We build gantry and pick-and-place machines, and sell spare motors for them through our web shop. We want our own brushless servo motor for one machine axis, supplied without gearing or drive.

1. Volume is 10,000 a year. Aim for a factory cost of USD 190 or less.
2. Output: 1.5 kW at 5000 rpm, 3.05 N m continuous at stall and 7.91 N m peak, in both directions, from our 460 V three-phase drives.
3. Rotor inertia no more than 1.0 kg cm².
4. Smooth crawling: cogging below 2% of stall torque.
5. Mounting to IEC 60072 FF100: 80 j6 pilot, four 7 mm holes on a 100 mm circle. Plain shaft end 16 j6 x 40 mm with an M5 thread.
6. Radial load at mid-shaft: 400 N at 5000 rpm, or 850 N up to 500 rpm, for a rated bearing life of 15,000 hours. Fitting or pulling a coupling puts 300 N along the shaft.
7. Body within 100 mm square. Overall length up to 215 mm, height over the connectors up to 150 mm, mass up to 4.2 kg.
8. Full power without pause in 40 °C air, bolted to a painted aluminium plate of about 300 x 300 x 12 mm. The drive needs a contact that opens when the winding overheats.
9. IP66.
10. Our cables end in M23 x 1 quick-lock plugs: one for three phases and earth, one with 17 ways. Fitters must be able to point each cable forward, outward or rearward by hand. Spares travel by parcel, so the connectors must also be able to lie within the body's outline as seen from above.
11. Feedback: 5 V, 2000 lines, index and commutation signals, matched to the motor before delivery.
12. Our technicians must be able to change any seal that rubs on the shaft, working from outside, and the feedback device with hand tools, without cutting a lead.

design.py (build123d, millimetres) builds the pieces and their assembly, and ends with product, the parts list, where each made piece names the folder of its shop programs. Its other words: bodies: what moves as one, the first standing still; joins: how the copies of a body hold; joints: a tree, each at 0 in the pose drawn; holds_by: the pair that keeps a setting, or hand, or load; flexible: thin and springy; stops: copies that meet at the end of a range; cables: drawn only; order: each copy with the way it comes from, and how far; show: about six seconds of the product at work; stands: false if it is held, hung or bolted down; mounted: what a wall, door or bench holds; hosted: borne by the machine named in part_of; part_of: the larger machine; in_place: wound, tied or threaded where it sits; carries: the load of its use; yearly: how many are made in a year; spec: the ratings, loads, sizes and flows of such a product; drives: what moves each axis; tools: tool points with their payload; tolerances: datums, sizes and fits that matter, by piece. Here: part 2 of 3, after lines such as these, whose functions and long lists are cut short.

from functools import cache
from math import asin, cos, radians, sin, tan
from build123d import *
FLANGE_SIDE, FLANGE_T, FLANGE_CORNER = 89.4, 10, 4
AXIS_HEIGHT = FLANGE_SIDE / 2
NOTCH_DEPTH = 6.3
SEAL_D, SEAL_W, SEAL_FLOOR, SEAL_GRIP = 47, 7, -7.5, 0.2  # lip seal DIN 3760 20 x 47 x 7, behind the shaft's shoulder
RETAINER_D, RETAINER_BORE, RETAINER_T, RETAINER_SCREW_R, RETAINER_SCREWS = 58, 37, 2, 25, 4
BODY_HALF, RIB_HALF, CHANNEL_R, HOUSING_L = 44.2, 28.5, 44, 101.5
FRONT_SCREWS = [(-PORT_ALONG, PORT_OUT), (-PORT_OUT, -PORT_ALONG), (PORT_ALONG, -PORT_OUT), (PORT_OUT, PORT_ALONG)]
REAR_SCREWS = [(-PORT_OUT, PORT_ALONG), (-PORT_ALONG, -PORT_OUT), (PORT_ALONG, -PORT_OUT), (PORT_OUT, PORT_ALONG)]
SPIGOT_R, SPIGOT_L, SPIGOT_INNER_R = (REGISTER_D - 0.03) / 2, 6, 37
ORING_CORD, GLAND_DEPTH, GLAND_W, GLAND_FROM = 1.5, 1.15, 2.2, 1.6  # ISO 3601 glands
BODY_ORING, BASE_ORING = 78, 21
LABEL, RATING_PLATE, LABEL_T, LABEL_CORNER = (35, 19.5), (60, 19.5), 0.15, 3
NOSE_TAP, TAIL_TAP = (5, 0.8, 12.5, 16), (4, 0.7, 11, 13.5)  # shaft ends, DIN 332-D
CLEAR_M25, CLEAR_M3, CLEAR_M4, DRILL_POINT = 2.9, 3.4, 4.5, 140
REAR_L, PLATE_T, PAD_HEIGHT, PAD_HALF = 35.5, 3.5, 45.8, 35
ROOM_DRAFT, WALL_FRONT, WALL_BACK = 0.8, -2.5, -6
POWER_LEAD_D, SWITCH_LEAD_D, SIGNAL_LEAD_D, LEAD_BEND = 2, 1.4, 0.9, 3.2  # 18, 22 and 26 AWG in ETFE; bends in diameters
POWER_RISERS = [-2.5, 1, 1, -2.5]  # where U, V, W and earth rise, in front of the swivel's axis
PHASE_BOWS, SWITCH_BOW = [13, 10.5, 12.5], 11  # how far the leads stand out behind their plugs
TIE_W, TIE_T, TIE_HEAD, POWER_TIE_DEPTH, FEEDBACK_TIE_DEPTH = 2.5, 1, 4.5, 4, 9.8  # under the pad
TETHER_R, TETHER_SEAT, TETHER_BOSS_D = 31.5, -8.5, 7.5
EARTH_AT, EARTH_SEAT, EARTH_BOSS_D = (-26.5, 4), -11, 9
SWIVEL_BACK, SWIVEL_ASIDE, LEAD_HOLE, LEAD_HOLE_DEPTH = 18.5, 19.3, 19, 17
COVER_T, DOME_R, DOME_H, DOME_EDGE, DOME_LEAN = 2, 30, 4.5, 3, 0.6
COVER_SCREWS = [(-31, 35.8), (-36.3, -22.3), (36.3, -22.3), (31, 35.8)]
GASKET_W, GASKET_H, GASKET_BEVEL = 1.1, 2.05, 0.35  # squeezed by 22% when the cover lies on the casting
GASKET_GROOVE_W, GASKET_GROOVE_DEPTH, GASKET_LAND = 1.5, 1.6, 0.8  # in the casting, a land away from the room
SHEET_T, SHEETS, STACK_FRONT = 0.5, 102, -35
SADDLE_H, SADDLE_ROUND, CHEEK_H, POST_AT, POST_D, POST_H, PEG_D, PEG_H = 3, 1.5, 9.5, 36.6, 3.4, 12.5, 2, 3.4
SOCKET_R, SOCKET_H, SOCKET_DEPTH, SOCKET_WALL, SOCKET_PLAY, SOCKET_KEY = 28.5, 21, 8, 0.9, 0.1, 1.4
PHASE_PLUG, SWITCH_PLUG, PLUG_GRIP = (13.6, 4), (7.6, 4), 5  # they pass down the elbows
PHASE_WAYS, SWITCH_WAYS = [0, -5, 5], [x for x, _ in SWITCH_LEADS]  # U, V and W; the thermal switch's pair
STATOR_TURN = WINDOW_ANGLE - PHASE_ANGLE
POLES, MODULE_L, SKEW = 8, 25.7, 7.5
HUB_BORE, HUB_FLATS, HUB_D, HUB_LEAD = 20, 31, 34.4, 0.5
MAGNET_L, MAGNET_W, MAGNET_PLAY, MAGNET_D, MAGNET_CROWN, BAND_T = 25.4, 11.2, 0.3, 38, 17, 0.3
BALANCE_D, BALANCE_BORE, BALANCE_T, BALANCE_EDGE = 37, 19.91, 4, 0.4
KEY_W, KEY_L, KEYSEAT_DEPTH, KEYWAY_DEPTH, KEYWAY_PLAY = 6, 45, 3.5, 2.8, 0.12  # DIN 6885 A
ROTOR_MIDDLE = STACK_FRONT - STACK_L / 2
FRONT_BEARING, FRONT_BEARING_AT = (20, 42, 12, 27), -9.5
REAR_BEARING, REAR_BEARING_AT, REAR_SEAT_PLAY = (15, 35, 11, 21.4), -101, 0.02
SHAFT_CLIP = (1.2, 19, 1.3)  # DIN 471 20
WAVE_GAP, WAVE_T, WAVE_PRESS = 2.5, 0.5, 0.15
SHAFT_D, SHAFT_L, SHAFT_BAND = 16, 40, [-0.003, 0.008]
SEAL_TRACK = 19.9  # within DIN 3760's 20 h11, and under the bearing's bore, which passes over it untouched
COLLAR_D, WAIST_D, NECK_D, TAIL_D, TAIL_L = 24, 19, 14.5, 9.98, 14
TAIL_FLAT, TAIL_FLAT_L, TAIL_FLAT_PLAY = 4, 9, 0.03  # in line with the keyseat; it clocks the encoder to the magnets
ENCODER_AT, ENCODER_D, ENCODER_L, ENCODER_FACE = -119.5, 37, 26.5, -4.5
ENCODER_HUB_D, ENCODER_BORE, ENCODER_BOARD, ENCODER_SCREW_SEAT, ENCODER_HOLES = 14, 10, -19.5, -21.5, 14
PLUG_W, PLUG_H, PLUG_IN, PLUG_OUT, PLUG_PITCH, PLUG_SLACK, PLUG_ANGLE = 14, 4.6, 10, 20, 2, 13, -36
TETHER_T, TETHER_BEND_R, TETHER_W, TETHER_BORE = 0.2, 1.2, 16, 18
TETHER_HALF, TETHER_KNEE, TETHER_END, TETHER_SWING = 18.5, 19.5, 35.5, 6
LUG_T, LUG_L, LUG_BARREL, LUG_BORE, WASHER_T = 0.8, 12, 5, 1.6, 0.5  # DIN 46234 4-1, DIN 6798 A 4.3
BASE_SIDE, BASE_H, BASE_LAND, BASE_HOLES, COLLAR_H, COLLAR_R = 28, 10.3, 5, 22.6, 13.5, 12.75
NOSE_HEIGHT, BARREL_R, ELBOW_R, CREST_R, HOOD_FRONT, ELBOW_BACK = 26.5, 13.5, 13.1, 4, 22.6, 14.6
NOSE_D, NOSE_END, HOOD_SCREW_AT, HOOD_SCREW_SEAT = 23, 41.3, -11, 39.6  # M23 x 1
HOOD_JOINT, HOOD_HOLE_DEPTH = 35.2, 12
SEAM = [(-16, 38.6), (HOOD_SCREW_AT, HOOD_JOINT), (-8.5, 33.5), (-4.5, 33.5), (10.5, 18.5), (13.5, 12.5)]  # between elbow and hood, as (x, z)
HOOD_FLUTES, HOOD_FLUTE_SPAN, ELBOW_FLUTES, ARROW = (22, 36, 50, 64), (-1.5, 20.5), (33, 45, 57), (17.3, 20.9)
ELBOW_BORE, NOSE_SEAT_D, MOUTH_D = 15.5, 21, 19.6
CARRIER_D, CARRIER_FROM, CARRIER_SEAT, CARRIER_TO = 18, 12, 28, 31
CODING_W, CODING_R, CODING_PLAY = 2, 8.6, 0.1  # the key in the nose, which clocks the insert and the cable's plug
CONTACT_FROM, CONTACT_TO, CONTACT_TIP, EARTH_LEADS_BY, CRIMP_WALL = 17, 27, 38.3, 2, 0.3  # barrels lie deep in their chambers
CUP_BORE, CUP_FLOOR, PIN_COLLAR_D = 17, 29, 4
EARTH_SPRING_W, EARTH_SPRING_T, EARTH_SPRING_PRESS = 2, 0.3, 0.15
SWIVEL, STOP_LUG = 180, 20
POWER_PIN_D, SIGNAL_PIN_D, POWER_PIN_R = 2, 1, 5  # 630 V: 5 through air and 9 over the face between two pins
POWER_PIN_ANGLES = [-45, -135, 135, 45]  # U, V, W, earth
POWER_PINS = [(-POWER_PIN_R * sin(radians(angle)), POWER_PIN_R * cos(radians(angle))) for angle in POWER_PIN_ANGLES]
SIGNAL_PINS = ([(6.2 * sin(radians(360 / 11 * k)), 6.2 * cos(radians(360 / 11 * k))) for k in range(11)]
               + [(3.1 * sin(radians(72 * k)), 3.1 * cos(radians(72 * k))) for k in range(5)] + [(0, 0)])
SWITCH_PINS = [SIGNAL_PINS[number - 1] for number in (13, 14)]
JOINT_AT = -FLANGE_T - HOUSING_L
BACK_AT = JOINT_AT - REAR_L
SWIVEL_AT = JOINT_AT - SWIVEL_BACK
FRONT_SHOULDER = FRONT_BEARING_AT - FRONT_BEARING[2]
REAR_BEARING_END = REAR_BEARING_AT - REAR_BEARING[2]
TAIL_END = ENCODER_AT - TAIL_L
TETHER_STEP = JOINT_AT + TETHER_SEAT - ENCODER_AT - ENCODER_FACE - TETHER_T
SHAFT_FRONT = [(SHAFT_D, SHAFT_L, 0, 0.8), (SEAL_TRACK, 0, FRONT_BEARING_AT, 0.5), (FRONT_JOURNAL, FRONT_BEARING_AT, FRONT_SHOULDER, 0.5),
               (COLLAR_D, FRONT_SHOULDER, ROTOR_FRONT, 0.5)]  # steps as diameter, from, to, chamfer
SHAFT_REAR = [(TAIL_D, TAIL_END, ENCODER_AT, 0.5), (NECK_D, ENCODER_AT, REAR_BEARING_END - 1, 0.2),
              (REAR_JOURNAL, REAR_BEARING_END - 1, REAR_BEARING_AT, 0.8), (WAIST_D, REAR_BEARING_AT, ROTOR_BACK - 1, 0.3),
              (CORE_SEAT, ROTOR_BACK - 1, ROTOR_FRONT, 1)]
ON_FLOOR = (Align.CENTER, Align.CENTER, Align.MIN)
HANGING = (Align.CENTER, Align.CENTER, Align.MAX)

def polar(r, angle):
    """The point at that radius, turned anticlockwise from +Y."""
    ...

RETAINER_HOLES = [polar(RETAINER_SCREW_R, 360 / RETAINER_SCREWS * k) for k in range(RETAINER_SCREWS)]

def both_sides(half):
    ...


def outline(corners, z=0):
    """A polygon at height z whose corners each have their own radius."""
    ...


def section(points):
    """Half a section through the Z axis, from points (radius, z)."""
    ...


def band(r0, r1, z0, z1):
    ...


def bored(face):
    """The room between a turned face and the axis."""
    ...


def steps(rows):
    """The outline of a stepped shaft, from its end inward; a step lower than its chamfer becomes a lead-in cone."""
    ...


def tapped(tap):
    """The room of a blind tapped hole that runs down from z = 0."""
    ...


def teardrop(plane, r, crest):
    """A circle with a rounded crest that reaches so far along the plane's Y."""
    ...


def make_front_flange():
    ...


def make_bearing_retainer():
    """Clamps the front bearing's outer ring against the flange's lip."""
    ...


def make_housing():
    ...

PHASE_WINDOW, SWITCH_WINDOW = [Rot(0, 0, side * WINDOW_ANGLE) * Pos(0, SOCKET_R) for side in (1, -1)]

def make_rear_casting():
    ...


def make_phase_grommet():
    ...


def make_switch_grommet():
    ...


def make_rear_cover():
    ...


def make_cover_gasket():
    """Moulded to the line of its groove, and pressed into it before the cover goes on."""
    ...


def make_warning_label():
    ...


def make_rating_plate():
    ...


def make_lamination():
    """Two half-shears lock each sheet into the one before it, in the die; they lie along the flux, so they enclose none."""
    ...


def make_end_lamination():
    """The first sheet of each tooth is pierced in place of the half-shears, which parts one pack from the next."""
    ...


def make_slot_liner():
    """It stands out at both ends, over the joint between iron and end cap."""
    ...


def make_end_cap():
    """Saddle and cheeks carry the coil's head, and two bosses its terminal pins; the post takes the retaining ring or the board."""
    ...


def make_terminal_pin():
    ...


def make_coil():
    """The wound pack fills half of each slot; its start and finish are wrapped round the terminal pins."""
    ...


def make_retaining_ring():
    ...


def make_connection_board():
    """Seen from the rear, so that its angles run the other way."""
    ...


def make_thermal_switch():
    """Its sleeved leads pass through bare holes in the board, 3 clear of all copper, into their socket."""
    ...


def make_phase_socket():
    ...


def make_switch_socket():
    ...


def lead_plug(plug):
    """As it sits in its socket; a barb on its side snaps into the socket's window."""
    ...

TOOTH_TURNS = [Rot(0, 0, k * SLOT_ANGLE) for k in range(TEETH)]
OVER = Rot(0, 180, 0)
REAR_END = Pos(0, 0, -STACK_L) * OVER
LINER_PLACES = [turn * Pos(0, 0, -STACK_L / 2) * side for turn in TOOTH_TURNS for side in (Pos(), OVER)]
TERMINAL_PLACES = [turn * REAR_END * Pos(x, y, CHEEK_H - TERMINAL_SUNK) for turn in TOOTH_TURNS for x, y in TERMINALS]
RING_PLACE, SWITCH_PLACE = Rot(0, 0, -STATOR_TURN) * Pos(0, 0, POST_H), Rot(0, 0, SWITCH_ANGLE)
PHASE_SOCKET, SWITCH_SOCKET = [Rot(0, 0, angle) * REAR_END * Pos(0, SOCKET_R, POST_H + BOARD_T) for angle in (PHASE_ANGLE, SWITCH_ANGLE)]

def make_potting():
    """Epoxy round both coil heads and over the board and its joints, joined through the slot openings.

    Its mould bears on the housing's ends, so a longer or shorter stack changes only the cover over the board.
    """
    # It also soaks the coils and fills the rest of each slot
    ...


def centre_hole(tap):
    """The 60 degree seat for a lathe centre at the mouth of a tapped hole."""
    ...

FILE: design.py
def make_shaft():
    with BuildPart() as shaft:
        revolve(section([(0, SHAFT_L), *steps(SHAFT_FRONT), *reversed(steps(SHAFT_REAR)), (0, TAIL_END)]), Axis.Z)
        revolve(band(SHAFT_CLIP[1] / 2, COLLAR_D / 2, FRONT_BEARING_AT, FRONT_BEARING_AT + SHAFT_CLIP[2]), Axis.Z, mode=Mode.SUBTRACT)
        for tap, end in [(NOSE_TAP, Pos(0, 0, SHAFT_L)), (TAIL_TAP, Location((0, 0, TAIL_END), (180, 0, 0)))]:
            with Locations(end):
                add(tapped(tap), mode=Mode.SUBTRACT)
            revolve(end * section([(0, 0), *centre_hole(tap)]), Axis.Z, mode=Mode.SUBTRACT)
        with BuildSketch(Plane.XZ.offset(KEYSEAT_DEPTH - HUB_BORE / 2)), Locations((0, ROTOR_MIDDLE)):
            SlotOverall(KEY_L, KEY_W, rotation=90)
        extrude(amount=-KEY_W, mode=Mode.SUBTRACT)
        with Locations((0, TAIL_FLAT, TAIL_END)):
            Box(TAIL_D, TAIL_D, TAIL_FLAT_L, align=(Align.CENTER, Align.MIN, Align.MIN), mode=Mode.SUBTRACT)
    return shaft.part


MAGNET_ANGLES = [(k + 0.5) * 360 / POLES + SKEW / 2 for k in range(POLES)]


def hub_outline(bore):
    """The keyway lies half the skew off a rib, so a hub that is turned over gives the whole skew."""
    with BuildSketch() as sketch:
        Circle(HUB_D / 2)
        with PolarLocations(HUB_FLATS / 2, POLES, start_angle=90 + MAGNET_ANGLES[0]):
            Rectangle(HUB_D / 4, MAGNET_W + MAGNET_PLAY, align=(Align.MIN, Align.CENTER), mode=Mode.SUBTRACT)
        Circle(bore / 2, mode=Mode.SUBTRACT)
        RectangleRounded(KEY_W + KEYWAY_PLAY, HUB_BORE / 2 + KEYWAY_DEPTH, 0.25, align=(Align.CENTER, Align.MIN), mode=Mode.SUBTRACT)
    return sketch.sketch


def rotor_hub(bore):
    """Each lead-in ends in a land, so that the punch has no feather edge."""
    land, mouth = HUB_BORE / 2 + 0.1, HUB_BORE / 2 + 0.1 + HUB_LEAD / tan(radians(30))
    with BuildPart() as hub:
        extrude(hub_outline(bore), MODULE_L)
        revolve(bored([(mouth, 0), (land, HUB_LEAD)]), Axis.Z, mode=Mode.SUBTRACT)
        revolve(bored([(mouth, MODULE_L), (land, MODULE_L - HUB_LEAD)]), Axis.Z, mode=Mode.SUBTRACT)
    return hub.part


def make_rotor_hub():
    return rotor_hub(HUB_BORE)


def make_magnet():
    with BuildPart() as magnet:
        with BuildSketch():
            with Locations((0, MAGNET_D / 2 - MAGNET_CROWN)):
                Circle(MAGNET_CROWN)
            with Locations((0, HUB_FLATS / 2)):
                Rectangle(MAGNET_W, MAGNET_D, align=(Align.CENTER, Align.MIN), mode=Mode.INTERSECT)
        extrude(amount=MAGNET_L / 2, both=True)
    return magnet.part


def make_magnet_band():
    with BuildPart() as tape:
        revolve(band(MAGNET_D / 2, MAGNET_D / 2 + BAND_T, -MODULE_L, MODULE_L), Axis.Z)
    return tape.part


def make_balance_ring():
    with BuildPart() as ring:
        Cylinder(BALANCE_D / 2, BALANCE_T, align=ON_FLOOR)
        Hole(BALANCE_BORE / 2)
        chamfer(ring.edges().filter_by(GeomType.CIRCLE), BALANCE_EDGE)
    return ring.part


def make_key():
    with BuildPart() as key:
        with BuildSketch(Plane.XZ):
            SlotOverall(KEY_L, KEY_W, rotation=90)
        extrude(amount=-KEY_W)
        chamfer(key.edges().group_by(Axis.Y)[-1], 0.3)
    return key.part


# Bearings, clips, seals and screws

def ball_track(bearing, play):
    bore, outside, width, _ = bearing
    with BuildSketch(Plane.XZ) as track, Locations(((bore + outside) / 4, width / 2)):
        Circle(0.3 * (outside - bore) / 2 + play)
    return track.sketch


def inner_ring(bearing):
    bore, _, width, land = bearing
    with BuildPart() as ring:
        revolve(band(bore / 2, land / 2, 0, width), Axis.Z)
        chamfer(ring.edges().filter_by(GeomType.CIRCLE).group_by(SortBy.RADIUS)[0], 0.5)
        revolve(ball_track(bearing, 0.02), Axis.Z, mode=Mode.SUBTRACT)
    return ring.part


def outer_ring(bearing):
    """With the balls and both shields."""
    _, outside, width, land = bearing
    with BuildPart() as ring:
        revolve(band(land / 2 + 0.25, outside / 2, 0, width), Axis.Z)
        chamfer(ring.edges().filter_by(GeomType.CIRCLE).group_by(SortBy.RADIUS)[-1], 0.5)
        revolve(ball_track(bearing, 0), Axis.Z)
        for z in (0, width - 0.3):
            revolve(band(0, outside / 2 - 3.5, z, z + 0.3), Axis.Z, mode=Mode.SUBTRACT)
    return ring.part


def circlip(clip, width, lug, gap):
    """Seated in its groove; width and lug are measured outward from the groove's floor."""
    thickness, floor = clip[0], clip[1] / 2
    with BuildPart() as ring:
        with BuildSketch():
            Circle(floor + 0.8 * width)
            Circle(floor, mode=Mode.SUBTRACT)
            with Locations(*[polar(floor + 0.51 * lug, side * gap) for side in (1, -1)]):
                Circle(lug / 2)
                Circle(lug / 5, mode=Mode.SUBTRACT)
            Polygon((0, 0), polar(2 * floor, -gap / 3), polar(2 * floor, gap / 3), align=None, mode=Mode.SUBTRACT)
        extrude(amount=thickness)
    return ring.part


def make_wave_spring():
    """Three waves, drawn a little higher than the gap that they press in."""
    swing = (WAVE_GAP - WAVE_T) / 2 + WAVE_PRESS
    rims = [Edge.make_spline([(*polar(r, angle), WAVE_GAP / 2 - WAVE_T / 2 + swing * cos(radians(3 * angle)))
                              for angle in range(0, 360, 15)], periodic=True, parameters=list(range(25)))
            for r in (REAR_BEARING[1] / 2 - 3.4, REAR_BEARING[1] / 2 - 0.6)]
    with BuildPart() as spring:
        add(Solid.extrude(Face.make_surface_from_curves(*rims), (0, 0, WAVE_T)))
    return spring.part


def make_shaft_seal():
    """Its open side and sprung lip face outward, against water and gear oil; grease lies between that lip and the second."""
    lip, case, web = SEAL_TRACK / 2 - 0.2, (SEAL_D + SEAL_GRIP) / 2, 1.6
    with BuildPart() as seal:
        revolve(section([(case - 0.5, 0), (case, 0.8), (case, SEAL_W), (case - 1.8, SEAL_W), (case - 1.8, web), (lip + 3.4, web),
                         (lip + 2.6, 3), (lip + 2.4, 6.2), (lip + 1, 6.2), (lip, 5.2), (lip, 4.8), (lip + 1.2, 2.5), (lip + 1.3, 1.4),
                         (lip + 0.1, 0.6), (lip + 0.1, 0.3), (lip + 2, 0)]), Axis.Z)
        with Locations((0, 0, 4.7)):
            Torus(lip + 2.7, 0.8)
    return seal.part


def oring(bore):
    with BuildPart() as ring:
        Torus((bore + ORING_CORD) / 2, ORING_CORD / 2)
    return ring.part


def shank(d, length):
    return section([(0, 0), (d / 2, 0), (d / 2, 0.12 * d - length), (0.38 * d, -length), (0, -length)])


def cap_screw(d, length, head, key):
    with BuildPart() as screw:
        Cylinder(head / 2, d, align=ON_FLOOR)
        chamfer(screw.edges().sort_by(Axis.Z)[-1], d / 10)
        revolve(shank(d, length), Axis.Z)
        with BuildSketch(Plane.XY.offset(d)):
            RegularPolygon(key / 2, 6, major_radius=False)
        extrude(amount=-0.55 * d, mode=Mode.SUBTRACT)
    return screw.part


def pan_screw(d, length, head, height):
    with BuildPart() as screw:
        Cylinder(head / 2, height, align=ON_FLOOR)
        fillet(screw.edges().sort_by(Axis.Z)[-1], 0.58 * height)
        revolve(shank(d, length), Axis.Z)
        with BuildSketch(Plane.XY.offset(height)):
            Rectangle(d, d / 4)
            Rectangle(d / 4, d)
        extrude(amount=-0.55 * height, mode=Mode.SUBTRACT)
    return screw.part


def button_screw(d, length, head, height, key):
    with BuildPart() as screw:
        Cylinder(head / 2, height, align=ON_FLOOR)
        fillet(screw.edges().sort_by(Axis.Z)[-1], 0.85 * height)
        revolve(shank(d, length), Axis.Z)
        with BuildSketch(Plane.XY.offset(height)):
            RegularPolygon(key / 2, 6, major_radius=False)
        extrude(amount=-0.65 * height, mode=Mode.SUBTRACT)
    return screw.part


def make_earth_lug():
    with BuildPart() as lug:
        with BuildSketch():
            Circle(4)
            Rectangle(4, LUG_L - LUG_BARREL + 1, align=(Align.CENTER, Align.MIN))
            Circle(4.3 / 2, mode=Mode.SUBTRACT)
        extrude(amount=LUG_T)
        with BuildSketch(Plane.XZ.offset(-LUG_L)), Locations((0, LUG_BORE / 2 + LUG_T + 0.05)):
            Circle(LUG_BORE / 2 + LUG_T)
            Circle(LUG_BORE / 2, mode=Mode.SUBTRACT)
        extrude(amount=LUG_BARREL)
    return lug.part


def make_earth_washer():
    with BuildPart() as washer:  # its teeth are drawn flat
        Cylinder(8 / 2, WASHER_T, align=ON_FLOOR)
        Hole(4.3 / 2)
    return washer.part


def cable_tie(width, length, corner):
    """Drawn up round a bundle of that size and cut off at its head."""
    with BuildPart() as tie:
        with BuildSketch():
            RectangleRounded(width + 2 * TIE_T, length + 2 * TIE_T, corner + TIE_T)
            RectangleRounded(width, length, corner, mode=Mode.SUBTRACT)
        extrude(amount=TIE_W / 2, both=True)
        with Locations((-width / 2 - TIE_T / 4, 0)):
            Box(TIE_HEAD - TIE_T, TIE_HEAD, TIE_HEAD, align=(Align.MAX, Align.CENTER, Align.CENTER))
    return tie.part


# Encoder; the front of its hub is z = 0

def make_encoder_body():
    with BuildPart() as body:
        revolve(band(ENCODER_HUB_D / 2 + 0.05, ENCODER_D / 2, ENCODER_FACE, ENCODER_BOARD), Axis.Z)
        revolve(band(0, ENCODER_D / 2 - 2, ENCODER_BOARD, ENCODER_BOARD + 4.5), Axis.Z, mode=Mode.SUBTRACT)
        with Locations((0, 0, ENCODER_FACE)), GridLocations(2 * ENCODER_HOLES, 0, 2, 1):
            Cylinder(2.5 / 2, 7, align=HANGING, mode=Mode.SUBTRACT)
    return body.part


def make_encoder_hub():
    """The flat in its bore lies at the disc's index."""
    with BuildPart() as hub:
        Cylinder(ENCODER_HUB_D / 2, ENCODER_L - 1, align=HANGING)
        revolve(bored([(ENCODER_BORE / 2 + 0.5, 0), (ENCODER_BORE / 2, -0.5), (ENCODER_BORE / 2, -TAIL_L - 0.5),
                       (CLEAR_M4 / 2, -TAIL_L - 0.5), (CLEAR_M4 / 2, ENCODER_SCREW_SEAT), (4, ENCODER_SCREW_SEAT),
                       (4, -ENCODER_L)]), Axis.Z, mode=Mode.SUBTRACT)
        with Locations((0, TAIL_FLAT + TAIL_FLAT_PLAY, -TAIL_L - 0.5)):
            Box(ENCODER_BORE - 3, ENCODER_BORE / 2 - TAIL_FLAT + 0.5, TAIL_FLAT_L - 1, align=(Align.CENTER, Align.MIN, Align.MIN))
    return hub.part


def make_encoder_disc():
    with BuildPart() as disc:
        revolve(band(ENCODER_HUB_D / 2, ENCODER_D / 2 - 3, ENCODER_BOARD + 2, ENCODER_BOARD + 3), Axis.Z)
    return disc.part


def make_encoder_board():
    """With the optical sensor toward the disc, and the interpolator and line drivers behind."""
    back = ENCODER_BOARD - 1.2
    with BuildPart() as board:
        revolve(band(ENCODER_HUB_D / 2 + 1, ENCODER_D / 2, ENCODER_BOARD, back), Axis.Z)
        with Locations((0, -13, ENCODER_BOARD)):
            Box(6, 4, 1.5, align=ON_FLOOR)
        with Locations((0, 0, back)), PolarLocations(12.3, 3, start_angle=180, angular_range=270):
            Box(5, 8, 1.6, align=HANGING)
    return board.part


def make_encoder_plug():
    """The keyed 12-way header with the harness's plug in it."""
    with BuildPart() as plug:
        with Locations((0, PLUG_IN, ENCODER_BOARD - 1.2)):
            Box(PLUG_W, PLUG_OUT - PLUG_IN - 3, PLUG_H, align=(Align.CENTER, Align.MIN, Align.MAX))
        with Locations((0, PLUG_IN, ENCODER_BOARD - 1.5)):
            Box(PLUG_W - 1, PLUG_OUT - PLUG_IN, PLUG_H - 0.6, align=(Align.CENTER, Align.MIN, Align.MAX))
    return plug.part


def make_encoder_cap():
    back = ENCODER_BOARD - 1.2
    with BuildPart() as cap:
        revolve(section([(ENCODER_D / 2, back), (ENCODER_D / 2, -ENCODER_L), (4.5, -ENCODER_L), (4.5, 0.8 - ENCODER_L),
                         (ENCODER_D / 2 - 1, 0.8 - ENCODER_L), (ENCODER_D / 2 - 1, back)]), Axis.Z)
        with Locations((0, PLUG_IN, back)):
            Box(PLUG_W + 0.6, PLUG_OUT, PLUG_H + 0.3, align=(Align.CENTER, Align.MIN, Align.MAX), mode=Mode.SUBTRACT)
    return cap.part


def make_tether():
    """Stiff about the axis, soft along it; its slots trim the commutation, which key, flat and the stator's lug set within 3 degrees."""
    outer, rise = TETHER_BEND_R + TETHER_T, TETHER_STEP
    half = [(TETHER_KNEE, 0, outer), (TETHER_KNEE, rise, TETHER_BEND_R), (TETHER_END, rise, 0), (TETHER_END, rise + TETHER_T, 0),
            (TETHER_KNEE - TETHER_T, rise + TETHER_T, outer), (TETHER_KNEE - TETHER_T, TETHER_T, TETHER_BEND_R)]
    with BuildPart() as tether:
        with BuildSketch(Plane.YZ):
            add(outline([*half, *[(-y, z, r) for y, z, r in reversed(half)]]))
        extrude(amount=TETHER_HALF, both=True)
        extrude(outline(tether_outline(TETHER_END)), rise + TETHER_T, dir=(0, 0, 1), mode=Mode.INTERSECT)
        Hole(TETHER_BORE / 2)
        with GridLocations(2 * ENCODER_HOLES, 0, 2, 1):
            Hole(CLEAR_M25 / 2)
        extrude(tether_slots(), rise + TETHER_T, dir=(0, 0, 1), mode=Mode.SUBTRACT)
    return tether.part


def tether_outline(end):
    return both_sides([(TETHER_W / 2, end, 2), (TETHER_W / 2, 13, 2), (TETHER_HALF, 5, 3),
                       (TETHER_HALF, -5, 3), (TETHER_W / 2, -13, 2), (TETHER_W / 2, -end, 2)])


def tether_slots():
    with BuildSketch() as slots:
        for angle in (90, 270):
            with BuildLine(mode=Mode.PRIVATE) as middle:
                CenterArc((0, 0), TETHER_R, angle - TETHER_SWING, 2 * TETHER_SWING)
            SlotArc(middle.wire(), CLEAR_M3)
    return slots.sketch


# Connectors

NOSE = Plane((0, 0, NOSE_HEIGHT), x_dir=(0, 1, 0), z_dir=(1, 0, 0))


def over_seam():
    """The hood's side of the seam, seen from the side; it rounds the hood's tail."""
    (back, _), (_, low) = SEAM[0], SEAM[-1]
    corners = [*[(x, z, 0) for x, z in SEAM], (HOOD_FRONT + 1, low, 0), (HOOD_FRONT + 1, low + 30.3, 0), (back, low + 30.3, 4.1)]
    return Plane.XZ * outline(corners)


def make_connector_base():
    with BuildPart() as base:
        with BuildSketch():
            RectangleRounded(BASE_SIDE, BASE_SIDE, 2.7)
        extrude(amount=BASE_H)
        with Locations((0, 0, BASE_LAND)), GridLocations(BASE_HOLES, BASE_HOLES, 2, 2):
            Cone(3.3, 8.2, BASE_H - BASE_LAND, align=ON_FLOOR, mode=Mode.SUBTRACT)
        Cylinder(COLLAR_R, COLLAR_H, align=ON_FLOOR)
        with GridLocations(BASE_HOLES, BASE_HOLES, 2, 2):
            Hole(CLEAR_M3 / 2)
        revolve(bored([(11.05, COLLAR_H), (11.05, 3), (8.75, 3), (8.75, 0)]), Axis.Z, mode=Mode.SUBTRACT)
        revolve(band(BASE_ORING / 2 - 0.2, BASE_ORING / 2 + GLAND_W - 0.2, 0, GLAND_DEPTH), Axis.Z, mode=Mode.SUBTRACT)
        revolve(band(8, 9.9, 1.6, 3).rotate(Axis.Z, -STOP_LUG / 2), Axis.Z, SWIVEL + STOP_LUG, mode=Mode.SUBTRACT)
    return base.part


def make_friction_sleeve():
    """Seated in the base, and drawn a little into the spigot that it grips."""
    with BuildPart() as sleeve:
        revolve(section([(9.5, 3), (11.05, 3), (11.05, 3.6), (10.1, 3.6), (10, 7.2), (9.35, 7.2), (9.35, 5.5), (9.5, 4.5)]), Axis.Z)
    return sleeve.part


def make_swivel_seal():
    with BuildPart() as seal:
        Torus(10.45, ORING_CORD / 2)
    return seal.part


def make_connector_elbow():
    back = Plane((0, 0, 0), x_dir=(0, 1, 0), z_dir=(0, 0, 1))
    with BuildPart() as elbow:
        revolve(section([(0, -1.2), (9.3, -1.2), (9.3, -0.05), (8.7, -0.05), (8.7, 3.05), (9.45, 3.05), (9.45, 7.5), (11, 7.5),
                         (11, 9.4), (9.9, 9.4), (9.9, 11.6), (11, 11.6), (11, COLLAR_H + 0.1), (COLLAR_R + 0.15, COLLAR_H + 0.1),
                         (COLLAR_R + 0.15, NOSE_HEIGHT), (0, NOSE_HEIGHT)]), Axis.Z)
        loft([teardrop(back.offset(COLLAR_H + 0.6), COLLAR_R - 1.3, ELBOW_BACK), teardrop(back.offset(NOSE_HEIGHT - 2), ELBOW_R, ELBOW_BACK),
              teardrop(back.offset(NOSE_HEIGHT + ELBOW_BACK + 1), ELBOW_R, ELBOW_BACK)], ruled=True)
        split(bisect_by=Plane.XY.offset(SEAM[0][1]), keep=Keep.BOTTOM)
        extrude(over_seam(), BASE_SIDE, both=True, mode=Mode.SUBTRACT)
        with BuildSketch(back.offset(COLLAR_H + 5)):  # grip flutes
            with Locations(*[polar(ELBOW_R + 0.5, side * angle) for side in (1, -1) for angle in ELBOW_FLUTES]):
                Circle(0.9)
        extrude(amount=NOSE_HEIGHT, mode=Mode.SUBTRACT)
        with Locations(NOSE):
            Cylinder(CARRIER_D / 2 + 0.1, HOOD_FRONT, align=ON_FLOOR, mode=Mode.SUBTRACT)
        revolve(band(8, 9.8, 1.7, 2.95).rotate(Axis.Z, -STOP_LUG / 2), Axis.Z, STOP_LUG)
        Hole(ELBOW_BORE / 2)
        with Locations((HOOD_SCREW_AT, 0, HOOD_SCREW_SEAT)):
            Cylinder(2.5 / 2, HOOD_HOLE_DEPTH, align=HANGING, mode=Mode.SUBTRACT)
    return elbow.part


def make_connector_hood():
    with BuildPart() as hood:
        loft([teardrop(NOSE.offset(-ELBOW_BACK - 1), BARREL_R, BARREL_R + 2.1), teardrop(NOSE.offset(HOOD_FRONT), BARREL_R, BARREL_R + 0.4)])
        with BuildSketch(Plane.XY.offset(COLLAR_H - 1)):
            add(teardrop(Plane((0, 0, 0), x_dir=(0, 1, 0), z_dir=(0, 0, 1)), BARREL_R + 0.05, ELBOW_BACK + 0.2))
            Rectangle(HOOD_FRONT + 1, 2 * BARREL_R + 2, align=(Align.MIN, Align.CENTER))
        extrude(amount=3 * BARREL_R, mode=Mode.INTERSECT)
        extrude(over_seam(), BASE_SIDE, both=True, mode=Mode.INTERSECT)
        with BuildSketch(NOSE.offset(HOOD_FLUTE_SPAN[0])):  # grip flutes
            with Locations(*[polar(BARREL_R + 0.75, side * angle) for side in (1, -1) for angle in HOOD_FLUTES]):
                Circle(1.1)
        extrude(amount=HOOD_FLUTE_SPAN[1] - HOOD_FLUTE_SPAN[0], mode=Mode.SUBTRACT)
        with BuildSketch(Plane.XY.offset(NOSE_HEIGHT + BARREL_R)):  # points to the coding key
            Polygon((ARROW[0], -1.2), (ARROW[1], 0), (ARROW[0], 1.2), align=None)
        extrude(amount=2, mode=Mode.SUBTRACT)
        with Locations((11.5, 0, NOSE_HEIGHT)), GridLocations(0, 2 * BARREL_R, 1, 2):  # spanner flats
            Box(8, 1.6, BARREL_R, mode=Mode.SUBTRACT)
        with Locations(NOSE.offset(-ELBOW_BORE / 2)):
            Cylinder(CARRIER_D / 2 + 0.1, 2 * HOOD_FRONT, align=ON_FLOOR, mode=Mode.SUBTRACT)
        with Locations(NOSE.offset(CARRIER_FROM)):
            Cylinder(NOSE_SEAT_D / 2, HOOD_FRONT, align=ON_FLOOR, mode=Mode.SUBTRACT)
        with Locations((HOOD_SCREW_AT, 0, HOOD_SCREW_SEAT + 3)):
            CounterBoreHole(CLEAR_M25 / 2, 2.7, 3, 10)
    return hood.part


def nose(thread_end):
    """M23 x 1, with six quick-lock flats and the coding key; drawn along Z."""
    crest, root, seat, start = NOSE_D / 2, NOSE_D / 2 - 0.6, NOSE_SEAT_D / 2 + 0.01, 28
    ridges = [point for z in range(start, thread_end) for point in ((crest - 0.12, z + 0.25), (crest, z + 0.75))]
    with BuildPart() as shell:
        revolve(section([(CARRIER_D / 2, CARRIER_FROM), (seat - 0.4, CARRIER_FROM), (seat, CARRIER_FROM + 0.5), (seat, HOOD_FRONT),
                         (root, HOOD_FRONT), (root, 25), (crest, 25.5), (crest, 26.2), (root - 0.3, 26.4), (root - 0.3, start - 0.3),
                         *ridges, (root, thread_end + 0.2), (root, NOSE_END - 0.4), (root - 0.4, NOSE_END), (MOUTH_D / 2 + 0.3, NOSE_END),
                         (MOUTH_D / 2, NOSE_END - 0.3), (MOUTH_D / 2, CARRIER_SEAT), (CARRIER_D / 2, CARRIER_SEAT)]), Axis.Z)
        with Locations((0, 0, start - 3.2)), PolarLocations(root + 0.05, 6):
            Box(2, 3.4, NOSE_END, align=(Align.MIN, Align.CENTER, Align.MIN), mode=Mode.SUBTRACT)
        with BuildSketch(Plane.YZ):
            Polygon((CODING_R, CARRIER_SEAT), (MOUTH_D / 2 + 0.2, CARRIER_SEAT), (MOUTH_D / 2 + 0.2, NOSE_END - 0.6),
                    (CODING_R, NOSE_END - 2), align=None)
        extrude(amount=CODING_W / 2, both=True)
    return shell.part


def carrier(pins, d, cup=False):
    """It goes in at the mouth, along the key, down to its shoulder. A cup lines the nose, and raises a collar round each pin."""
    body, rim, floor = CARRIER_D / 2 + 0.02, MOUTH_D / 2 - 0.05, CUP_FLOOR if cup else CARRIER_TO
    with BuildPart() as insert:
        revolve(section([(0, CARRIER_FROM), (body - 0.4, CARRIER_FROM), (body, CARRIER_FROM + 0.8), (body, CARRIER_SEAT),
                         (rim, CARRIER_SEAT), (rim, floor), (0, floor)]), Axis.Z)
        if cup:
            with BuildSketch(Plane.XY.offset(floor)):
                Circle(rim)
                Circle(CUP_BORE / 2, mode=Mode.SUBTRACT)
                with Locations((0, CODING_R - 0.3)):
                    RectangleRounded(CODING_W + 2, 1.8, 0.5)
            extrude(amount=NOSE_END - floor)
            with Locations((0, 0, floor)), Locations(*pins):
                Cylinder(PIN_COLLAR_D / 2, CARRIER_TO - floor, align=ON_FLOOR)
        with Locations((0, CODING_R - CODING_PLAY)):
            Box(CODING_W + CODING_PLAY, MOUTH_D, NOSE_END, align=(Align.CENTER, Align.MIN, Align.MIN), mode=Mode.SUBTRACT)
        with Locations(*pins):
            Cylinder(d / 2 + CRIMP_WALL - 0.02, CONTACT_TO, align=ON_FLOOR, mode=Mode.SUBTRACT)
            Hole(d / 2 + 0.05)
    return insert.part


EARTH_TURN = Rot(0, 0, POWER_PIN_ANGLES[-1])


def make_power_insert():
    with BuildPart() as insert:
        add(carrier(POWER_PINS, POWER_PIN_D, cup=True))
        with Locations(EARTH_TURN * Pos(0, POWER_PIN_R, CONTACT_FROM + 0.3)):  # the earth spring's slot
            Box(EARTH_SPRING_W + 0.2, CARRIER_D / 2, CONTACT_TO - CONTACT_FROM - 0.6, align=(Align.CENTER, Align.MIN, Align.MIN),
                mode=Mode.SUBTRACT)
    return insert.part


def make_earth_spring():
    """An arch that stands on the earth pin and bears on the nose, drawn a little into both; it bonds the swivelling shell."""
    foot, crown = POWER_PIN_R + POWER_PIN_D / 2 + CRIMP_WALL - EARTH_SPRING_PRESS, CARRIER_D / 2 + EARTH_SPRING_PRESS - EARTH_SPRING_T
    middle, half = (CONTACT_FROM + CONTACT_TO) / 2, (CONTACT_TO - CONTACT_FROM) / 2 - 0.7
    with BuildPart() as spring:
        with BuildSketch(Plane.YZ):
            with BuildLine():
                under, over = [ThreePointArc((foot + t / 2, middle - half - t), (crown + t, middle), (foot + t / 2, middle + half + t))
                               for t in (0, EARTH_SPRING_T)]
                for end in (0, 1):
                    Line(under @ end, over @ end)
            make_face()
        extrude(amount=EARTH_SPRING_W / 2, both=True)
    return spring.part


def contact(d, tip=CONTACT_TIP):
    with BuildPart() as pin:
        revolve(section([(0, CONTACT_FROM), (d / 2 + CRIMP_WALL, CONTACT_FROM), (d / 2 + CRIMP_WALL, CONTACT_TO), (d / 2, CONTACT_TO),
                         (d / 2, tip - 0.5), (d / 5, tip), (0, tip)]), Axis.Z)
    return pin.part


# Places

def on_axis(station, x=0, y=0):
    return Plane((0, 0, AXIS_HEIGHT), x_dir=(0, 1, 0), z_dir=(1, 0, 0)).location * Pos(x, y, station)

STATOR = on_axis(STACK_FRONT) * Rot(0, 0, STATOR_TURN)
BOARD = STATOR * REAR_END * Pos(0, 0, POST_H)
MODULES = [on_axis(ROTOR_MIDDLE), on_axis(ROTOR_MIDDLE) * OVER]
ENCODER = on_axis(ENCODER_AT)
PLUG = ENCODER * Rot(0, 0, PLUG_ANGLE)
RETAINER = on_axis(FRONT_SHOULDER) * OVER
LUG = on_axis(JOINT_AT + EARTH_SEAT, *EARTH_AT) * OVER * Rot(0, 0, 180)
POWER, FEEDBACK = [Pos(SWIVEL_AT, side * SWIVEL_ASIDE, AXIS_HEIGHT + PAD_HEIGHT) for side in (-1, 1)]
BASES = [POWER * Rot(0, 0, 180), FEEDBACK]
BASE_SCREWS = [(x * BASE_HOLES / 2, y * BASE_HOLES / 2, BASE_LAND) for x in (1, -1) for y in (1, -1)]
GLAND_MIDDLE = GLAND_FROM + GLAND_W / 2

if __name__ == "__main__":
    lamination, liner, magnet, hub = make_lamination(), make_slot_liner(), make_magnet(), make_rotor_hub()
    end_lamination, retainer_screw = make_end_lamination(), button_screw(3, 8, 5.7, 1.65, 2)
    balance_ring, body_oring, base_oring = make_balance_ring(), oring(BODY_ORING), oring(BASE_ORING)
    body_screw, encoder_screw = cap_screw(4, 12, 7, 3), cap_screw(4, 16, 7, 3)
    cover_screw, base_screw, tether_screw = pan_screw(3, 8, 5.6, 2.4), pan_screw(3, 10, 5.6, 2.4), pan_screw(3, 6, 5.6, 2.4)
    face_screw, hood_screw = pan_screw(2.5, 5, 5, 2.1), pan_screw(2.5, 10, 5, 2.1)
    base, sleeve, swivel_seal = make_connector_base(), make_friction_sleeve(), make_swivel_seal()
    elbow, hood, power_pin, signal_pin = make_connector_elbow(), make_connector_hood(), contact(POWER_PIN_D), contact(SIGNAL_PIN_D)
    assembly = Compound(children=[
        on_axis(0) * make_front_flange(),  # Front flange-1
        on_axis(-FLANGE_T) * make_housing(),  # Housing-1
        on_axis(JOINT_AT) * make_rear_casting(),  # Rear casting-1
        on_axis(JOINT_AT + WALL_FRONT) * PHASE_WINDOW * make_phase_grommet(),  # Phase grommet-1
        on_axis(JOINT_AT + WALL_FRONT) * SWITCH_WINDOW * make_switch_grommet(),  # Switch grommet-1
        on_axis(BACK_AT) * make_rear_cover(),  # Rear cover-1
        on_axis(BACK_AT + GASKET_GROOVE_DEPTH - GASKET_H / 2) * make_cover_gasket(),  # Cover gasket-1
        *[on_axis(-NOTCH_DEPTH, x, y) * body_screw for x, y in FRONT_SCREWS],  # Body screw
        *[on_axis(JOINT_AT - PLATE_T, x, y) * OVER * body_screw for x, y in REAR_SCREWS],  # Body screw
        *[on_axis(BACK_AT - COVER_T, x, y) * OVER * cover_screw for x, y in COVER_SCREWS],  # Cover screw
        *[on_axis(station) * body_oring for station in (-FLANGE_T - GLAND_MIDDLE, JOINT_AT + GLAND_MIDDLE)],  # Body O-ring
        Location((JOINT_AT + 0.3 + LABEL[0] / 2, -BODY_HALF, AXIS_HEIGHT), (90, 0, 0)) * make_warning_label(),  # Warning label-1
        Location((-FLANGE_T - HOUSING_L / 2, BODY_HALF, AXIS_HEIGHT), (-90, 0, 0)) * make_rating_plate(),  # Rating plate-1
        *[STATOR * turn * Pos(0, 0, -SHEET_T) * end_lamination for turn in TOOTH_TURNS],  # End lamination
        *[STATOR * turn * Pos(0, 0, -SHEET_T * (k + 1)) * lamination for turn in TOOTH_TURNS for k in range(1, SHEETS)],  # Lamination
        *[STATOR * place * liner for place in LINER_PLACES],  # Slot liner
        *[STATOR * turn * end * make_end_cap() for turn in TOOTH_TURNS for end in (Pos(), REAR_END)],  # End cap
        *[STATOR * place * make_terminal_pin() for place in TERMINAL_PLACES],  # Terminal pin
        *[STATOR * turn * make_coil() for turn in TOOTH_TURNS],  # Coil
        STATOR * RING_PLACE * make_retaining_ring(),  # Retaining ring-1
        BOARD * make_connection_board(),  # Connection board-1
        STATOR * SWITCH_PLACE * make_thermal_switch(),  # Thermal switch-1
        STATOR * PHASE_SOCKET * make_phase_socket(),  # Phase socket-1
        STATOR * SWITCH_SOCKET * make_switch_socket(),  # Switch socket-1
        STATOR * PHASE_SOCKET * lead_plug(PHASE_PLUG),  # Phase plug-1
        STATOR * SWITCH_SOCKET * lead_plug(SWITCH_PLUG),  # Switch plug-1
        STATOR * make_potting(),  # Potting-1
        on_axis(0) * make_shaft(),  # Shaft-1
        on_axis(ROTOR_MIDDLE, 0, HUB_BORE / 2 - KEYSEAT_DEPTH) * make_key(),  # Rotor key-1
        *[module * hub for module in MODULES],  # Rotor hub
        *[module * Location((0, 0, MODULE_L / 2), angle) * magnet for module in MODULES for angle in MAGNET_ANGLES],  # Magnet
        *[module * Pos(0, 0, MODULE_L) * balance_ring for module in MODULES],  # Balance ring
        on_axis(ROTOR_MIDDLE) * make_magnet_band(),  # Magnet band-1
        on_axis(FRONT_SHOULDER) * inner_ring(FRONT_BEARING),  # Front bearing inner-1
        on_axis(FRONT_SHOULDER) * outer_ring(FRONT_BEARING),  # Front bearing outer-1
        on_axis(REAR_BEARING_END) * inner_ring(REAR_BEARING),  # Rear bearing inner-1
        on_axis(REAR_BEARING_END) * outer_ring(REAR_BEARING),  # Rear bearing outer-1
        RETAINER * make_bearing_retainer(),  # Bearing retainer-1
        *[RETAINER * Pos(x, y, RETAINER_T) * retainer_screw for x, y in RETAINER_HOLES],  # Retainer screw
        on_axis(FRONT_BEARING_AT) * circlip(SHAFT_CLIP, 2.6, 4, 15),  # Shaft circlip-1
        on_axis(REAR_BEARING_END - WAVE_GAP) * make_wave_spring(),  # Wave spring-1
        on_axis(SEAL_FLOOR) * make_shaft_seal(),  # Shaft seal-1
        ENCODER * make_encoder_body(),  # Encoder body-1
        ENCODER * make_encoder_hub(),  # Encoder hub-1
        ENCODER * make_encoder_disc(),  # Encoder disc-1
        PLUG * make_encoder_board(),  # Encoder board-1
        PLUG * make_encoder_plug(),  # Encoder plug-1
        PLUG * make_encoder_cap(),  # Encoder cap-1
        ENCODER * Pos(0, 0, ENCODER_SCREW_SEAT) * OVER * encoder_screw,  # Encoder screw-1
        ENCODER * Pos(0, 0, ENCODER_FACE) * make_tether(),  # Tether-1
        *[ENCODER * Pos(side * ENCODER_HOLES, 0, ENCODER_FACE + TETHER_T) * face_screw for side in (1, -1)],  # Encoder face screw
        *[on_axis(JOINT_AT + TETHER_SEAT - TETHER_T, 0, side * TETHER_R) * OVER * tether_screw for side in (1, -1)],  # Tether screw
        LUG * make_earth_lug(),  # Earth lug-1
        LUG * Pos(0, 0, LUG_T) * make_earth_washer(),  # Earth washer-1
        LUG * Pos(0, 0, LUG_T + WASHER_T) * pan_screw(4, 8, 8, 3.1),  # Earth screw-1
        *[place * base for place in BASES],  # Connector base
        *[place * Pos(0, 0, GLAND_DEPTH / 2) * base_oring for place in BASES],  # Base O-ring
        *[place * sleeve for place in BASES],  # Friction sleeve
        *[place * Pos(screw) * base_screw for place in BASES for screw in BASE_SCREWS],  # Base screw
        *[place * elbow for place in (POWER, FEEDBACK)],  # Connector elbow
        *[place * Pos(0, 0, 10.5) * swivel_seal for place in (POWER, FEEDBACK)],  # Swivel seal
        *[place * hood for place in (POWER, FEEDBACK)],  # Connector hood
        *[place * Pos(HOOD_SCREW_AT, 0, HOOD_SCREW_SEAT) * hood_screw for place in (POWER, FEEDBACK)],  # Hood screw
        POWER * NOSE.location * nose(35),  # Power nose-1
        FEEDBACK * NOSE.location * nose(40),  # Feedback nose-1
        POWER * NOSE.location * make_power_insert(),  # Power insert-1
        POWER * NOSE.location * EARTH_TURN * make_earth_spring(),  # Earth spring-1
        FEEDBACK * NOSE.location * carrier(SIGNAL_PINS, SIGNAL_PIN_D),  # Feedback insert-1
        *[POWER * NOSE.location * Pos(pin) * power_pin for pin in POWER_PINS[:-1]],  # Power pin
        POWER * NOSE.location * Pos(POWER_PINS[-1]) * contact(POWER_PIN_D, CONTACT_TIP + EARTH_LEADS_BY),  # Earth pin-1
        *[FEEDBACK * NOSE.location * Pos(pin) * signal_pin for pin in SIGNAL_PINS],  # Signal pin
        POWER * Pos(-0.75, 0, -POWER_TIE_DEPTH) * cable_tie(5.5, 9.1, 1),  # Power cable tie-1
        FEEDBACK * Pos(0, 0, -FEEDBACK_TIE_DEPTH) * cable_tie(13.3, 13.3, 6.6),  # Feedback cable tie-1
    ])


# Leads

def wire(d, finish, swivel, *corners):
    """A lead along straight runs, bent at a little over three diameters; inside the elbow it turns with the swivel."""
    corners, radius = [Vector(corner) for corner in corners], LEAD_BEND * d
    ways = [(b - a).normalized() for a, b in zip(corners, corners[1:])]
    points = [(corners[0], ways[0])]
    for corner, before, after in zip(corners[1:], ways, ways[1:]):
        back = radius * tan(radians(before.get_angle(after) / 2))
        points += [(corner - before * back, before), (corner + after * back, after)]
    points.append((corners[-1], ways[-1]))
    return {"d": d, "finish": finish,
            "through": [[swivel if point.Z > POWER.position.Z + COLLAR_H else "frame", point, way] for point, way in points]}


def spot(place, *point):
    return (place * Pos(*point)).position


def up_the_elbow(place, pin, x, foot):
    """From a point under the swivel, that high above the motor's axis, to the back of a contact."""
    y, z = pin[0], NOSE_HEIGHT + pin[1]
    return [spot(place, x, y, foot - PAD_HEIGHT), spot(place, x, y, z), spot(place, CONTACT_FROM, y, z)]


def stator_lead(d, finish, socket_place, way, bow, swivel, riser):
    """From the back of a plug it bows out past its riser, which is slack for the swivel and for drawing the plug."""
    start, knee = [spot(STATOR * socket_place, way, 0, SOCKET_H + PLUG_GRIP + out) for out in (0, bow)]
    return wire(d, finish, swivel, start, knee, *riser)


def encoder_lead(colour, pin, x, z):
    """It runs on out from the plug before it turns to its riser, so that the plug can be drawn."""
    turn = spot(PLUG, x, PLUG_OUT + PLUG_SLACK, z)
    return wire(SIGNAL_LEAD_D, f"{colour} plastic", "feedback elbow", spot(PLUG, x, PLUG_OUT, z), turn,
                *up_the_elbow(FEEDBACK, pin, -pin[1], turn.Z - AXIS_HEIGHT))


phase_leads = [stator_lead(POWER_LEAD_D, f"{colour} plastic", PHASE_SOCKET, way, bow, "power elbow", up_the_elbow(POWER, pin, x, 38))
               for colour, way, bow, pin, x in zip(["brown", "black", "blue"], PHASE_WAYS, PHASE_BOWS, POWER_PINS, POWER_RISERS)]
earth_lead = wire(POWER_LEAD_D, "#5a9a2a plastic", "power elbow", spot(LUG, 0, LUG_L, 1.65), spot(LUG, 0, LUG_L + 7, 1.65),
                  spot(LUG, -2, LUG_L + 7, 16), spot(LUG, -2, -22, 16), *up_the_elbow(POWER, POWER_PINS[-1], POWER_RISERS[-1], 37.5))
switch_leads = [stator_lead(SWITCH_LEAD_D, "white plastic", SWITCH_SOCKET, way, SWITCH_BOW, "feedback elbow",
                            up_the_elbow(FEEDBACK, pin, -pin[1], 34)) for way, pin in zip(SWITCH_WAYS, SWITCH_PINS)]
ENCODER_WAYS = [(17, "purple"), None, (6, "brown"), (2, "green"), (16, "yellow"), (1, "grey"),
                (15, "orange"), (3, "pink"), (10, "black"), (4, "white"), (5, "blue"), (9, "red")]  # contact and colour; one way is the key
encoder_leads = [encoder_lead(way[1], SIGNAL_PINS[way[0] - 1], (k // 2 - 2.5) * PLUG_PITCH, ENCODER_BOARD - 2.5 - k % 2 * PLUG_PITCH)
                 for k, way in enumerate(ENCODER_WAYS) if way]


# Order of assembly

FRONT, REAR, ABOVE, BELOW = [1, 0, 0], [-1, 0, 0], [0, 0, 1], [0, 0, -1]


def copies(name, last, first=1):
    return [f"{name}-{k}" for k in range(first, last + 1)]


def put(names, way=None, travel=20):
    step = {"put": [names] if isinstance(names, str) else names}
    return {**step, "from": way, "travel": travel} if way else step


def way_of(place, *direction):
    return list(spot(place, *direction) - place.position)


def stack(k):
    return [f"End lamination-{k + 1}", *copies("Lamination", (k + 1) * (SHEETS - 1), k * (SHEETS - 1) + 1)]


def tooth_steps(k):
    """The sheets are stacked in the die, which drops each tooth as one pack."""
    place = STATOR * TOOTH_TURNS[k]
    return [put(stack(k)[0]), *[put(sheet, REAR, 2) for sheet in stack(k)[1:]],
            put(f"Slot liner-{2 * k + 1}", way_of(place, 1, 0, 0), 10), put(f"Slot liner-{2 * k + 2}", way_of(place, -1, 0, 0), 10),
            put(f"End cap-{2 * k + 1}", FRONT, 8), put(f"End cap-{2 * k + 2}", REAR, 8),
            put(copies("Terminal pin", 2 * k + 2, 2 * k + 1), REAR, 12), {"put": [f"Coil-{k + 1}"], "in_place": "wound"}]


def tooth_joins(k):
    sheets, coil, front_cap, rear_cap = stack(k), f"Coil-{k + 1}", f"End cap-{2 * k + 1}", f"End cap-{2 * k + 2}"
    liners, pins = copies("Slot liner", 2 * k + 2, 2 * k + 1), copies("Terminal pin", 2 * k + 2, 2 * k + 1)
    return [*[[a, b, "press"] for a, b in zip(sheets, sheets[1:])],
            [front_cap, sheets[0], "press"], [rear_cap, sheets[-1], "press"],  # the pegs pass five sheets; one is named
            [front_cap, "Retaining ring-1", "glue"],
            *[[liner, sheets[0], "glue"] for liner in liners],  # it sticks to the whole pack; one sheet is named
            *[[name, "Potting-1", "glue"] for name in (sheets[0], coil, front_cap, rear_cap)],
            *[[pin, other, how] for pin in pins for other, how in [(rear_cap, "press"), (coil, "solder"), ("Connection board-1", "solder")]]]


def connector_steps(k, name, insert, pins):
    """The head comes with its harness crimped on, whose plugs and lug drop down the elbow into the open encoder room."""
    unit = [f"{part}-{k}" for part in ("Connector base", "Friction sleeve", "Connector elbow", "Swivel seal")]
    return [{"group": f"{name} swivel", "steps": [put(unit), put(f"Base O-ring-{k}", BELOW, 8)]},
            put(f"@{name} swivel", ABOVE), put(copies("Base screw", 4 * k, 4 * k - 3), ABOVE, 45),
            {"group": f"{name} head", "steps": [put([f"Connector hood-{k}", f"{name} nose-1"]), put(insert, FRONT, 35), put(pins, REAR, 60)]},
            put(f"@{name} head", ABOVE, 35), put(f"Hood screw-{k}", ABOVE, 15)]


def made(name, material, finish, **more):
    return {name: {"folder": name.lower().replace(" ", "_"), "material": material, "finish": finish, **more}}


def thread(d, pitch, start, end, male=False):
    return {"male": male, "d": d, "pitch": pitch, "from": start, "to": end}


PAINT = "#26262a paint"  # pilot, mounting face, seats and sealing faces are masked and stay bright
ENCODER_UNIT = "optical hollow-shaft encoder 37 mm, 2000 lines with index and 8-pole commutation, 300 kHz, D-bore, to 120 C, 5 V 150 mA"
CABLE_TIE = "cable tie 2.5 x 100, heat-stabilised"
LOCKED, OUTSIDE = "with locking patch", "black zinc-nickel with locking patch"
GREASED = "2Z C3 with grease for 150 C"  # shields, which don't rub and warm the shaft; both bearings stand behind the lip seal
HOOD_UNIT = "M23 angled receptacle hood with quick-lock nose"  # one casting with a bright nose; its seam's seal is undrawn
SWIVEL_UNIT = "M23 rotatable angled receptacle housing, 28 mm flange, to 130 C"
POWER_INSERT = "M23 power connector insert, 3 + PE, keyed, with shell earthing spring, 630 V 30 A"
MAGNETS, SIGNAL_CONTACTS = copies("Magnet", 2 * POLES), copies("Signal pin", len(SIGNAL_PINS))
POWER_CONTACTS = [*copies("Power pin", len(PHASE_WAYS)), "Earth pin-1"]
SWIVEL_PLACES = [("power", 1, POWER, -SWIVEL), ("feedback", 2, FEEDBACK, SWIVEL)]
SPIGOT_LANDS = [GLAND_FROM / 2, (GLAND_FROM + GLAND_W + SPIGOT_L) / 2]

product = {
    "name": "Industrial servo motor, 100 mm frame, 1.5 kW",
    "yearly": 10000,
    "pieces": {
        **made("Front flange", "aluminium A380", PAINT),
        **made("Housing", "aluminium 6063-T6", PAINT, inside="aluminium"),
        **made("Rear casting", "aluminium A380", PAINT, inside="aluminium"),
        **made("Rear cover", "aluminium A380", PAINT),
        **made("Cover gasket", "silicone", "black rubber"),
        **made("Bearing retainer", "structural steel S355", "zinc steel"),
        **made("Phase grommet", "silicone", "#b5472f rubber"),
        **made("Switch grommet", "silicone", "#b5472f rubber"),
        **made("Warning label", "PET", "white plastic"),
        **made("Rating plate", "PET", "light grey plastic"),
        **made("Lamination", "electrical steel M400-50A", "steel"),
        **made("End lamination", "electrical steel M400-50A", "steel"),
        **made("End cap", "PPS-GF40", "#d9d2bb plastic"),  # class H, like wire, paper and resin
        **made("Retaining ring", "PBT-GF30 V0", "#d9d2bb plastic"),
        **made("Connection board", "FR4", "green plastic"),
        **made("Shaft", "alloy steel 42CrMo4", "steel"),
        **made("Rotor hub", "sintered steel", "steel"),
        **made("Balance ring", "aluminium 6061-T6", "aluminium"),
        **made("Tether", "stainless spring steel 301", "stainless steel", flexible=True),
        "Coil": {"bought": "enamelled copper wire 0.71 mm class H, 78 turns, 0.47 ohm", "material": "copper", "finish": "copper", "grams": 38},
        "Slot liner": {"bought": "aramid insulating paper 0.25 mm, class H, self-adhesive, folded from the roll", "material": "paper",
                       "finish": "#efe8d0 plastic", "grams": 0.4},
        "Potting": {"bought": "filled epoxy potting resin, class H", "material": "epoxy", "finish": "#6b4a26 plastic", "grams": 120},
        # The winding runs at 120 C at its rating; when a stall opens the switch, case and encoder are at about 115 C
        "Thermal switch": {"bought": "thermal cut-out switch, normally closed, 140 C, in insulating cap 9 x 4.3, sleeved leads",
                           "finish": "white plastic", "grams": 1},
        "Terminal pin": {"bought": "terminal pin 1.2 x 9, knurled foot, tinned", "material": "phosphor bronze", "finish": "tin", "grams": 0.1},
        "Phase socket": {"bought": "keyed 3-way board socket, pitch 5, 630 V 16 A, to 150 C", "material": "PPS-GF40",
                         "finish": "black plastic", "grams": 3},
        "Phase plug": {"bought": "keyed 3-way crimp plug, pitch 5, 630 V 16 A, to 150 C", "material": "PA6-GF30 V0",
                       "finish": "white plastic", "grams": 1.5},
        "Switch socket": {"bought": "keyed 2-way crimp socket, pitch 3.5, 250 V 3 A, to 150 C", "material": "PPS-GF40",
                          "finish": "black plastic", "grams": 1.7},
        "Switch plug": {"bought": "keyed 2-way crimp plug, pitch 3.5, 250 V 3 A, to 150 C", "material": "PA6-GF30 V0",
                        "finish": "white plastic", "grams": 0.7},
        "Magnet": {"bought": "magnet NdFeB N42SH, crowned, 25.4 x 11.2 x 3.5", "finish": "nickel", "grams": 6.8},
        "Magnet band": {"bought": "glass-fibre banding tape with resin, 0.3 mm", "finish": "#b9c2a5 plastic", "grams": 3.5},
        "Rotor key": {"bought": "parallel key DIN 6885 A 6x6x45", "material": "steel C45", "finish": "steel", "grams": 12},
        "Front bearing inner": {"bought": f"BEARING 6004 {GREASED}", "grams": 21},
        "Front bearing outer": {"bought": f"BEARING 6004 {GREASED}", "grams": 48},
        "Rear bearing inner": {"bought": f"BEARING 6202 {GREASED}", "grams": 12},
        "Rear bearing outer": {"bought": f"BEARING 6202 {GREASED}", "grams": 33},
        "Shaft circlip": {"bought": "circlip DIN 471 20x1.2", "material": "spring steel", "finish": "blackened steel", "grams": 1.3,
                          "flexible": True},
        "Wave spring": {"bought": "wave spring washer 34 x 28 x 0.5 for 35 mm bearing seats, 3.6 free, 100 N at 2.5", "material": "spring steel",
                        "finish": "blackened steel", "grams": 1.1, "flexible": True},
        # The seal is a service part: it is greased, and renewed from outside
        "Shaft seal": {"bought": "radial shaft seal DIN 3760 AS 20x47x7 NBR, greased", "material": "rubber NBR", "finish": "black rubber",
                       "grams": 12},
        "Body O-ring": {"bought": f"ORING {BODY_ORING}x{ORING_CORD}", "material": "rubber FKM"},
        "Base O-ring": {"bought": f"ORING {BASE_ORING}x{ORING_CORD}", "material": "rubber FKM"},
        "Encoder body": {"bought": ENCODER_UNIT, "finish": "aluminium", "grams": 32,
                         "threads": [thread(2.5, 0.45, [x, 0, ENCODER_FACE], [x, 0, ENCODER_FACE - 7]) for x in (ENCODER_HOLES, -ENCODER_HOLES)]},
        "Encoder hub": {"bought": ENCODER_UNIT, "finish": "stainless steel", "grams": 19},
        "Encoder disc": {"bought": ENCODER_UNIT, "material": "glass", "finish": "clear", "grams": 1.5},
        "Encoder board": {"bought": ENCODER_UNIT, "finish": "green plastic", "grams": 3},
        "Encoder plug": {"bought": ENCODER_UNIT, "finish": "white plastic", "grams": 1},  # header and plug as one
        "Encoder cap": {"bought": ENCODER_UNIT, "finish": "dark grey plastic", "grams": 2},
        "Connector base": {"bought": SWIVEL_UNIT, "material": "zinc", "finish": PAINT, "grams": 23},
        "Friction sleeve": {"bought": SWIVEL_UNIT, "material": "PBT-GF30", "finish": "white plastic", "grams": 0.3, "flexible": True},
        "Swivel seal": {"bought": SWIVEL_UNIT, "material": "rubber FKM", "finish": "black rubber", "grams": 0.2},
        "Connector elbow": {"bought": SWIVEL_UNIT, "material": "zinc", "finish": PAINT, "grams": 38,
                            "threads": [thread(2.5, 0.45, [HOOD_SCREW_AT, 0, HOOD_JOINT], [HOOD_SCREW_AT, 0, HOOD_SCREW_SEAT - HOOD_HOLE_DEPTH])]},
        "Connector hood": {"bought": HOOD_UNIT, "material": "zinc", "finish": PAINT, "grams": 40},
        "Power nose": {"bought": HOOD_UNIT, "material": "zinc", "finish": "nickel", "grams": 19, "hosted": True,
                       "threads": [thread(NOSE_D, 1, [0, 0, 28], [0, 0, 35], male=True)]},
        "Feedback nose": {"bought": HOOD_UNIT, "material": "zinc", "finish": "nickel", "grams": 19, "hosted": True,
                          "threads": [thread(NOSE_D, 1, [0, 0, 28], [0, 0, 40], male=True)]},
        "Power insert": {"bought": POWER_INSERT, "material": "PA6-GF30 V0", "finish": "#8f2b22 plastic", "grams": 6},
        "Earth spring": {"bought": POWER_INSERT, "material": "phosphor bronze", "finish": "nickel", "grams": 0.05, "flexible": True},
        "Feedback insert": {"bought": "M23 signal connector insert, 17 ways, keyed, 125 V 7 A", "material": "PA6-GF30 V0",
                            "finish": "#d8dcc0 plastic", "grams": 5},
        "Power pin": {"bought": "crimp contact pin 2 mm, gold-plated, 30 A", "material": "brass C360", "finish": "gold", "grams": 1},
        "Earth pin": {"bought": "crimp contact pin 2 mm, leading, gold-plated, 30 A", "material": "brass C360", "finish": "gold", "grams": 1},
        "Signal pin": {"bought": "crimp contact pin 1 mm, gold-plated, 7 A", "material": "brass C360", "finish": "gold", "grams": 0.3},
        "Earth lug": {"bought": "ring terminal DIN 46234 4-1, tinned", "material": "copper", "finish": "tin", "grams": 0.8},
        "Earth washer": {"bought": "serrated lock washer DIN 6798 A 4.3", "material": "spring steel", "finish": "zinc steel", "grams": 0.2},
        "Power cable tie": {"bought": CABLE_TIE, "material": "PA6", "finish": "white plastic", "grams": 0.1, "flexible": True},
        "Feedback cable tie": {"bought": CABLE_TIE, "material": "PA6", "finish": "white plastic", "grams": 0.2, "flexible": True},
        "Body screw": {"bought": f"ISO4762 M4x12 {OUTSIDE}", "finish": "blackened steel"},
        "Cover screw": {"bought": f"ISO7045 M3x8 {OUTSIDE}", "finish": "blackened steel"},
        "Base screw": {"bought": f"ISO7045 M3x10 {OUTSIDE}", "finish": "blackened steel"},
        "Hood screw": {"bought": f"ISO7045 M2.5x10 {OUTSIDE}", "finish": "blackened steel"},
        "Retainer screw": {"bought": f"ISO7380 M3x8 {LOCKED}"},
        "Encoder screw": {"bought": f"ISO4762 M4x16 {LOCKED}"},
        "Encoder face screw": {"bought": f"ISO7045 M2.5x5 {LOCKED}"},
        "Tether screw": {"bought": f"ISO7045 M3x6 {LOCKED}"},
        "Earth screw": {"bought": "ISO7045 M4x8"},
    },
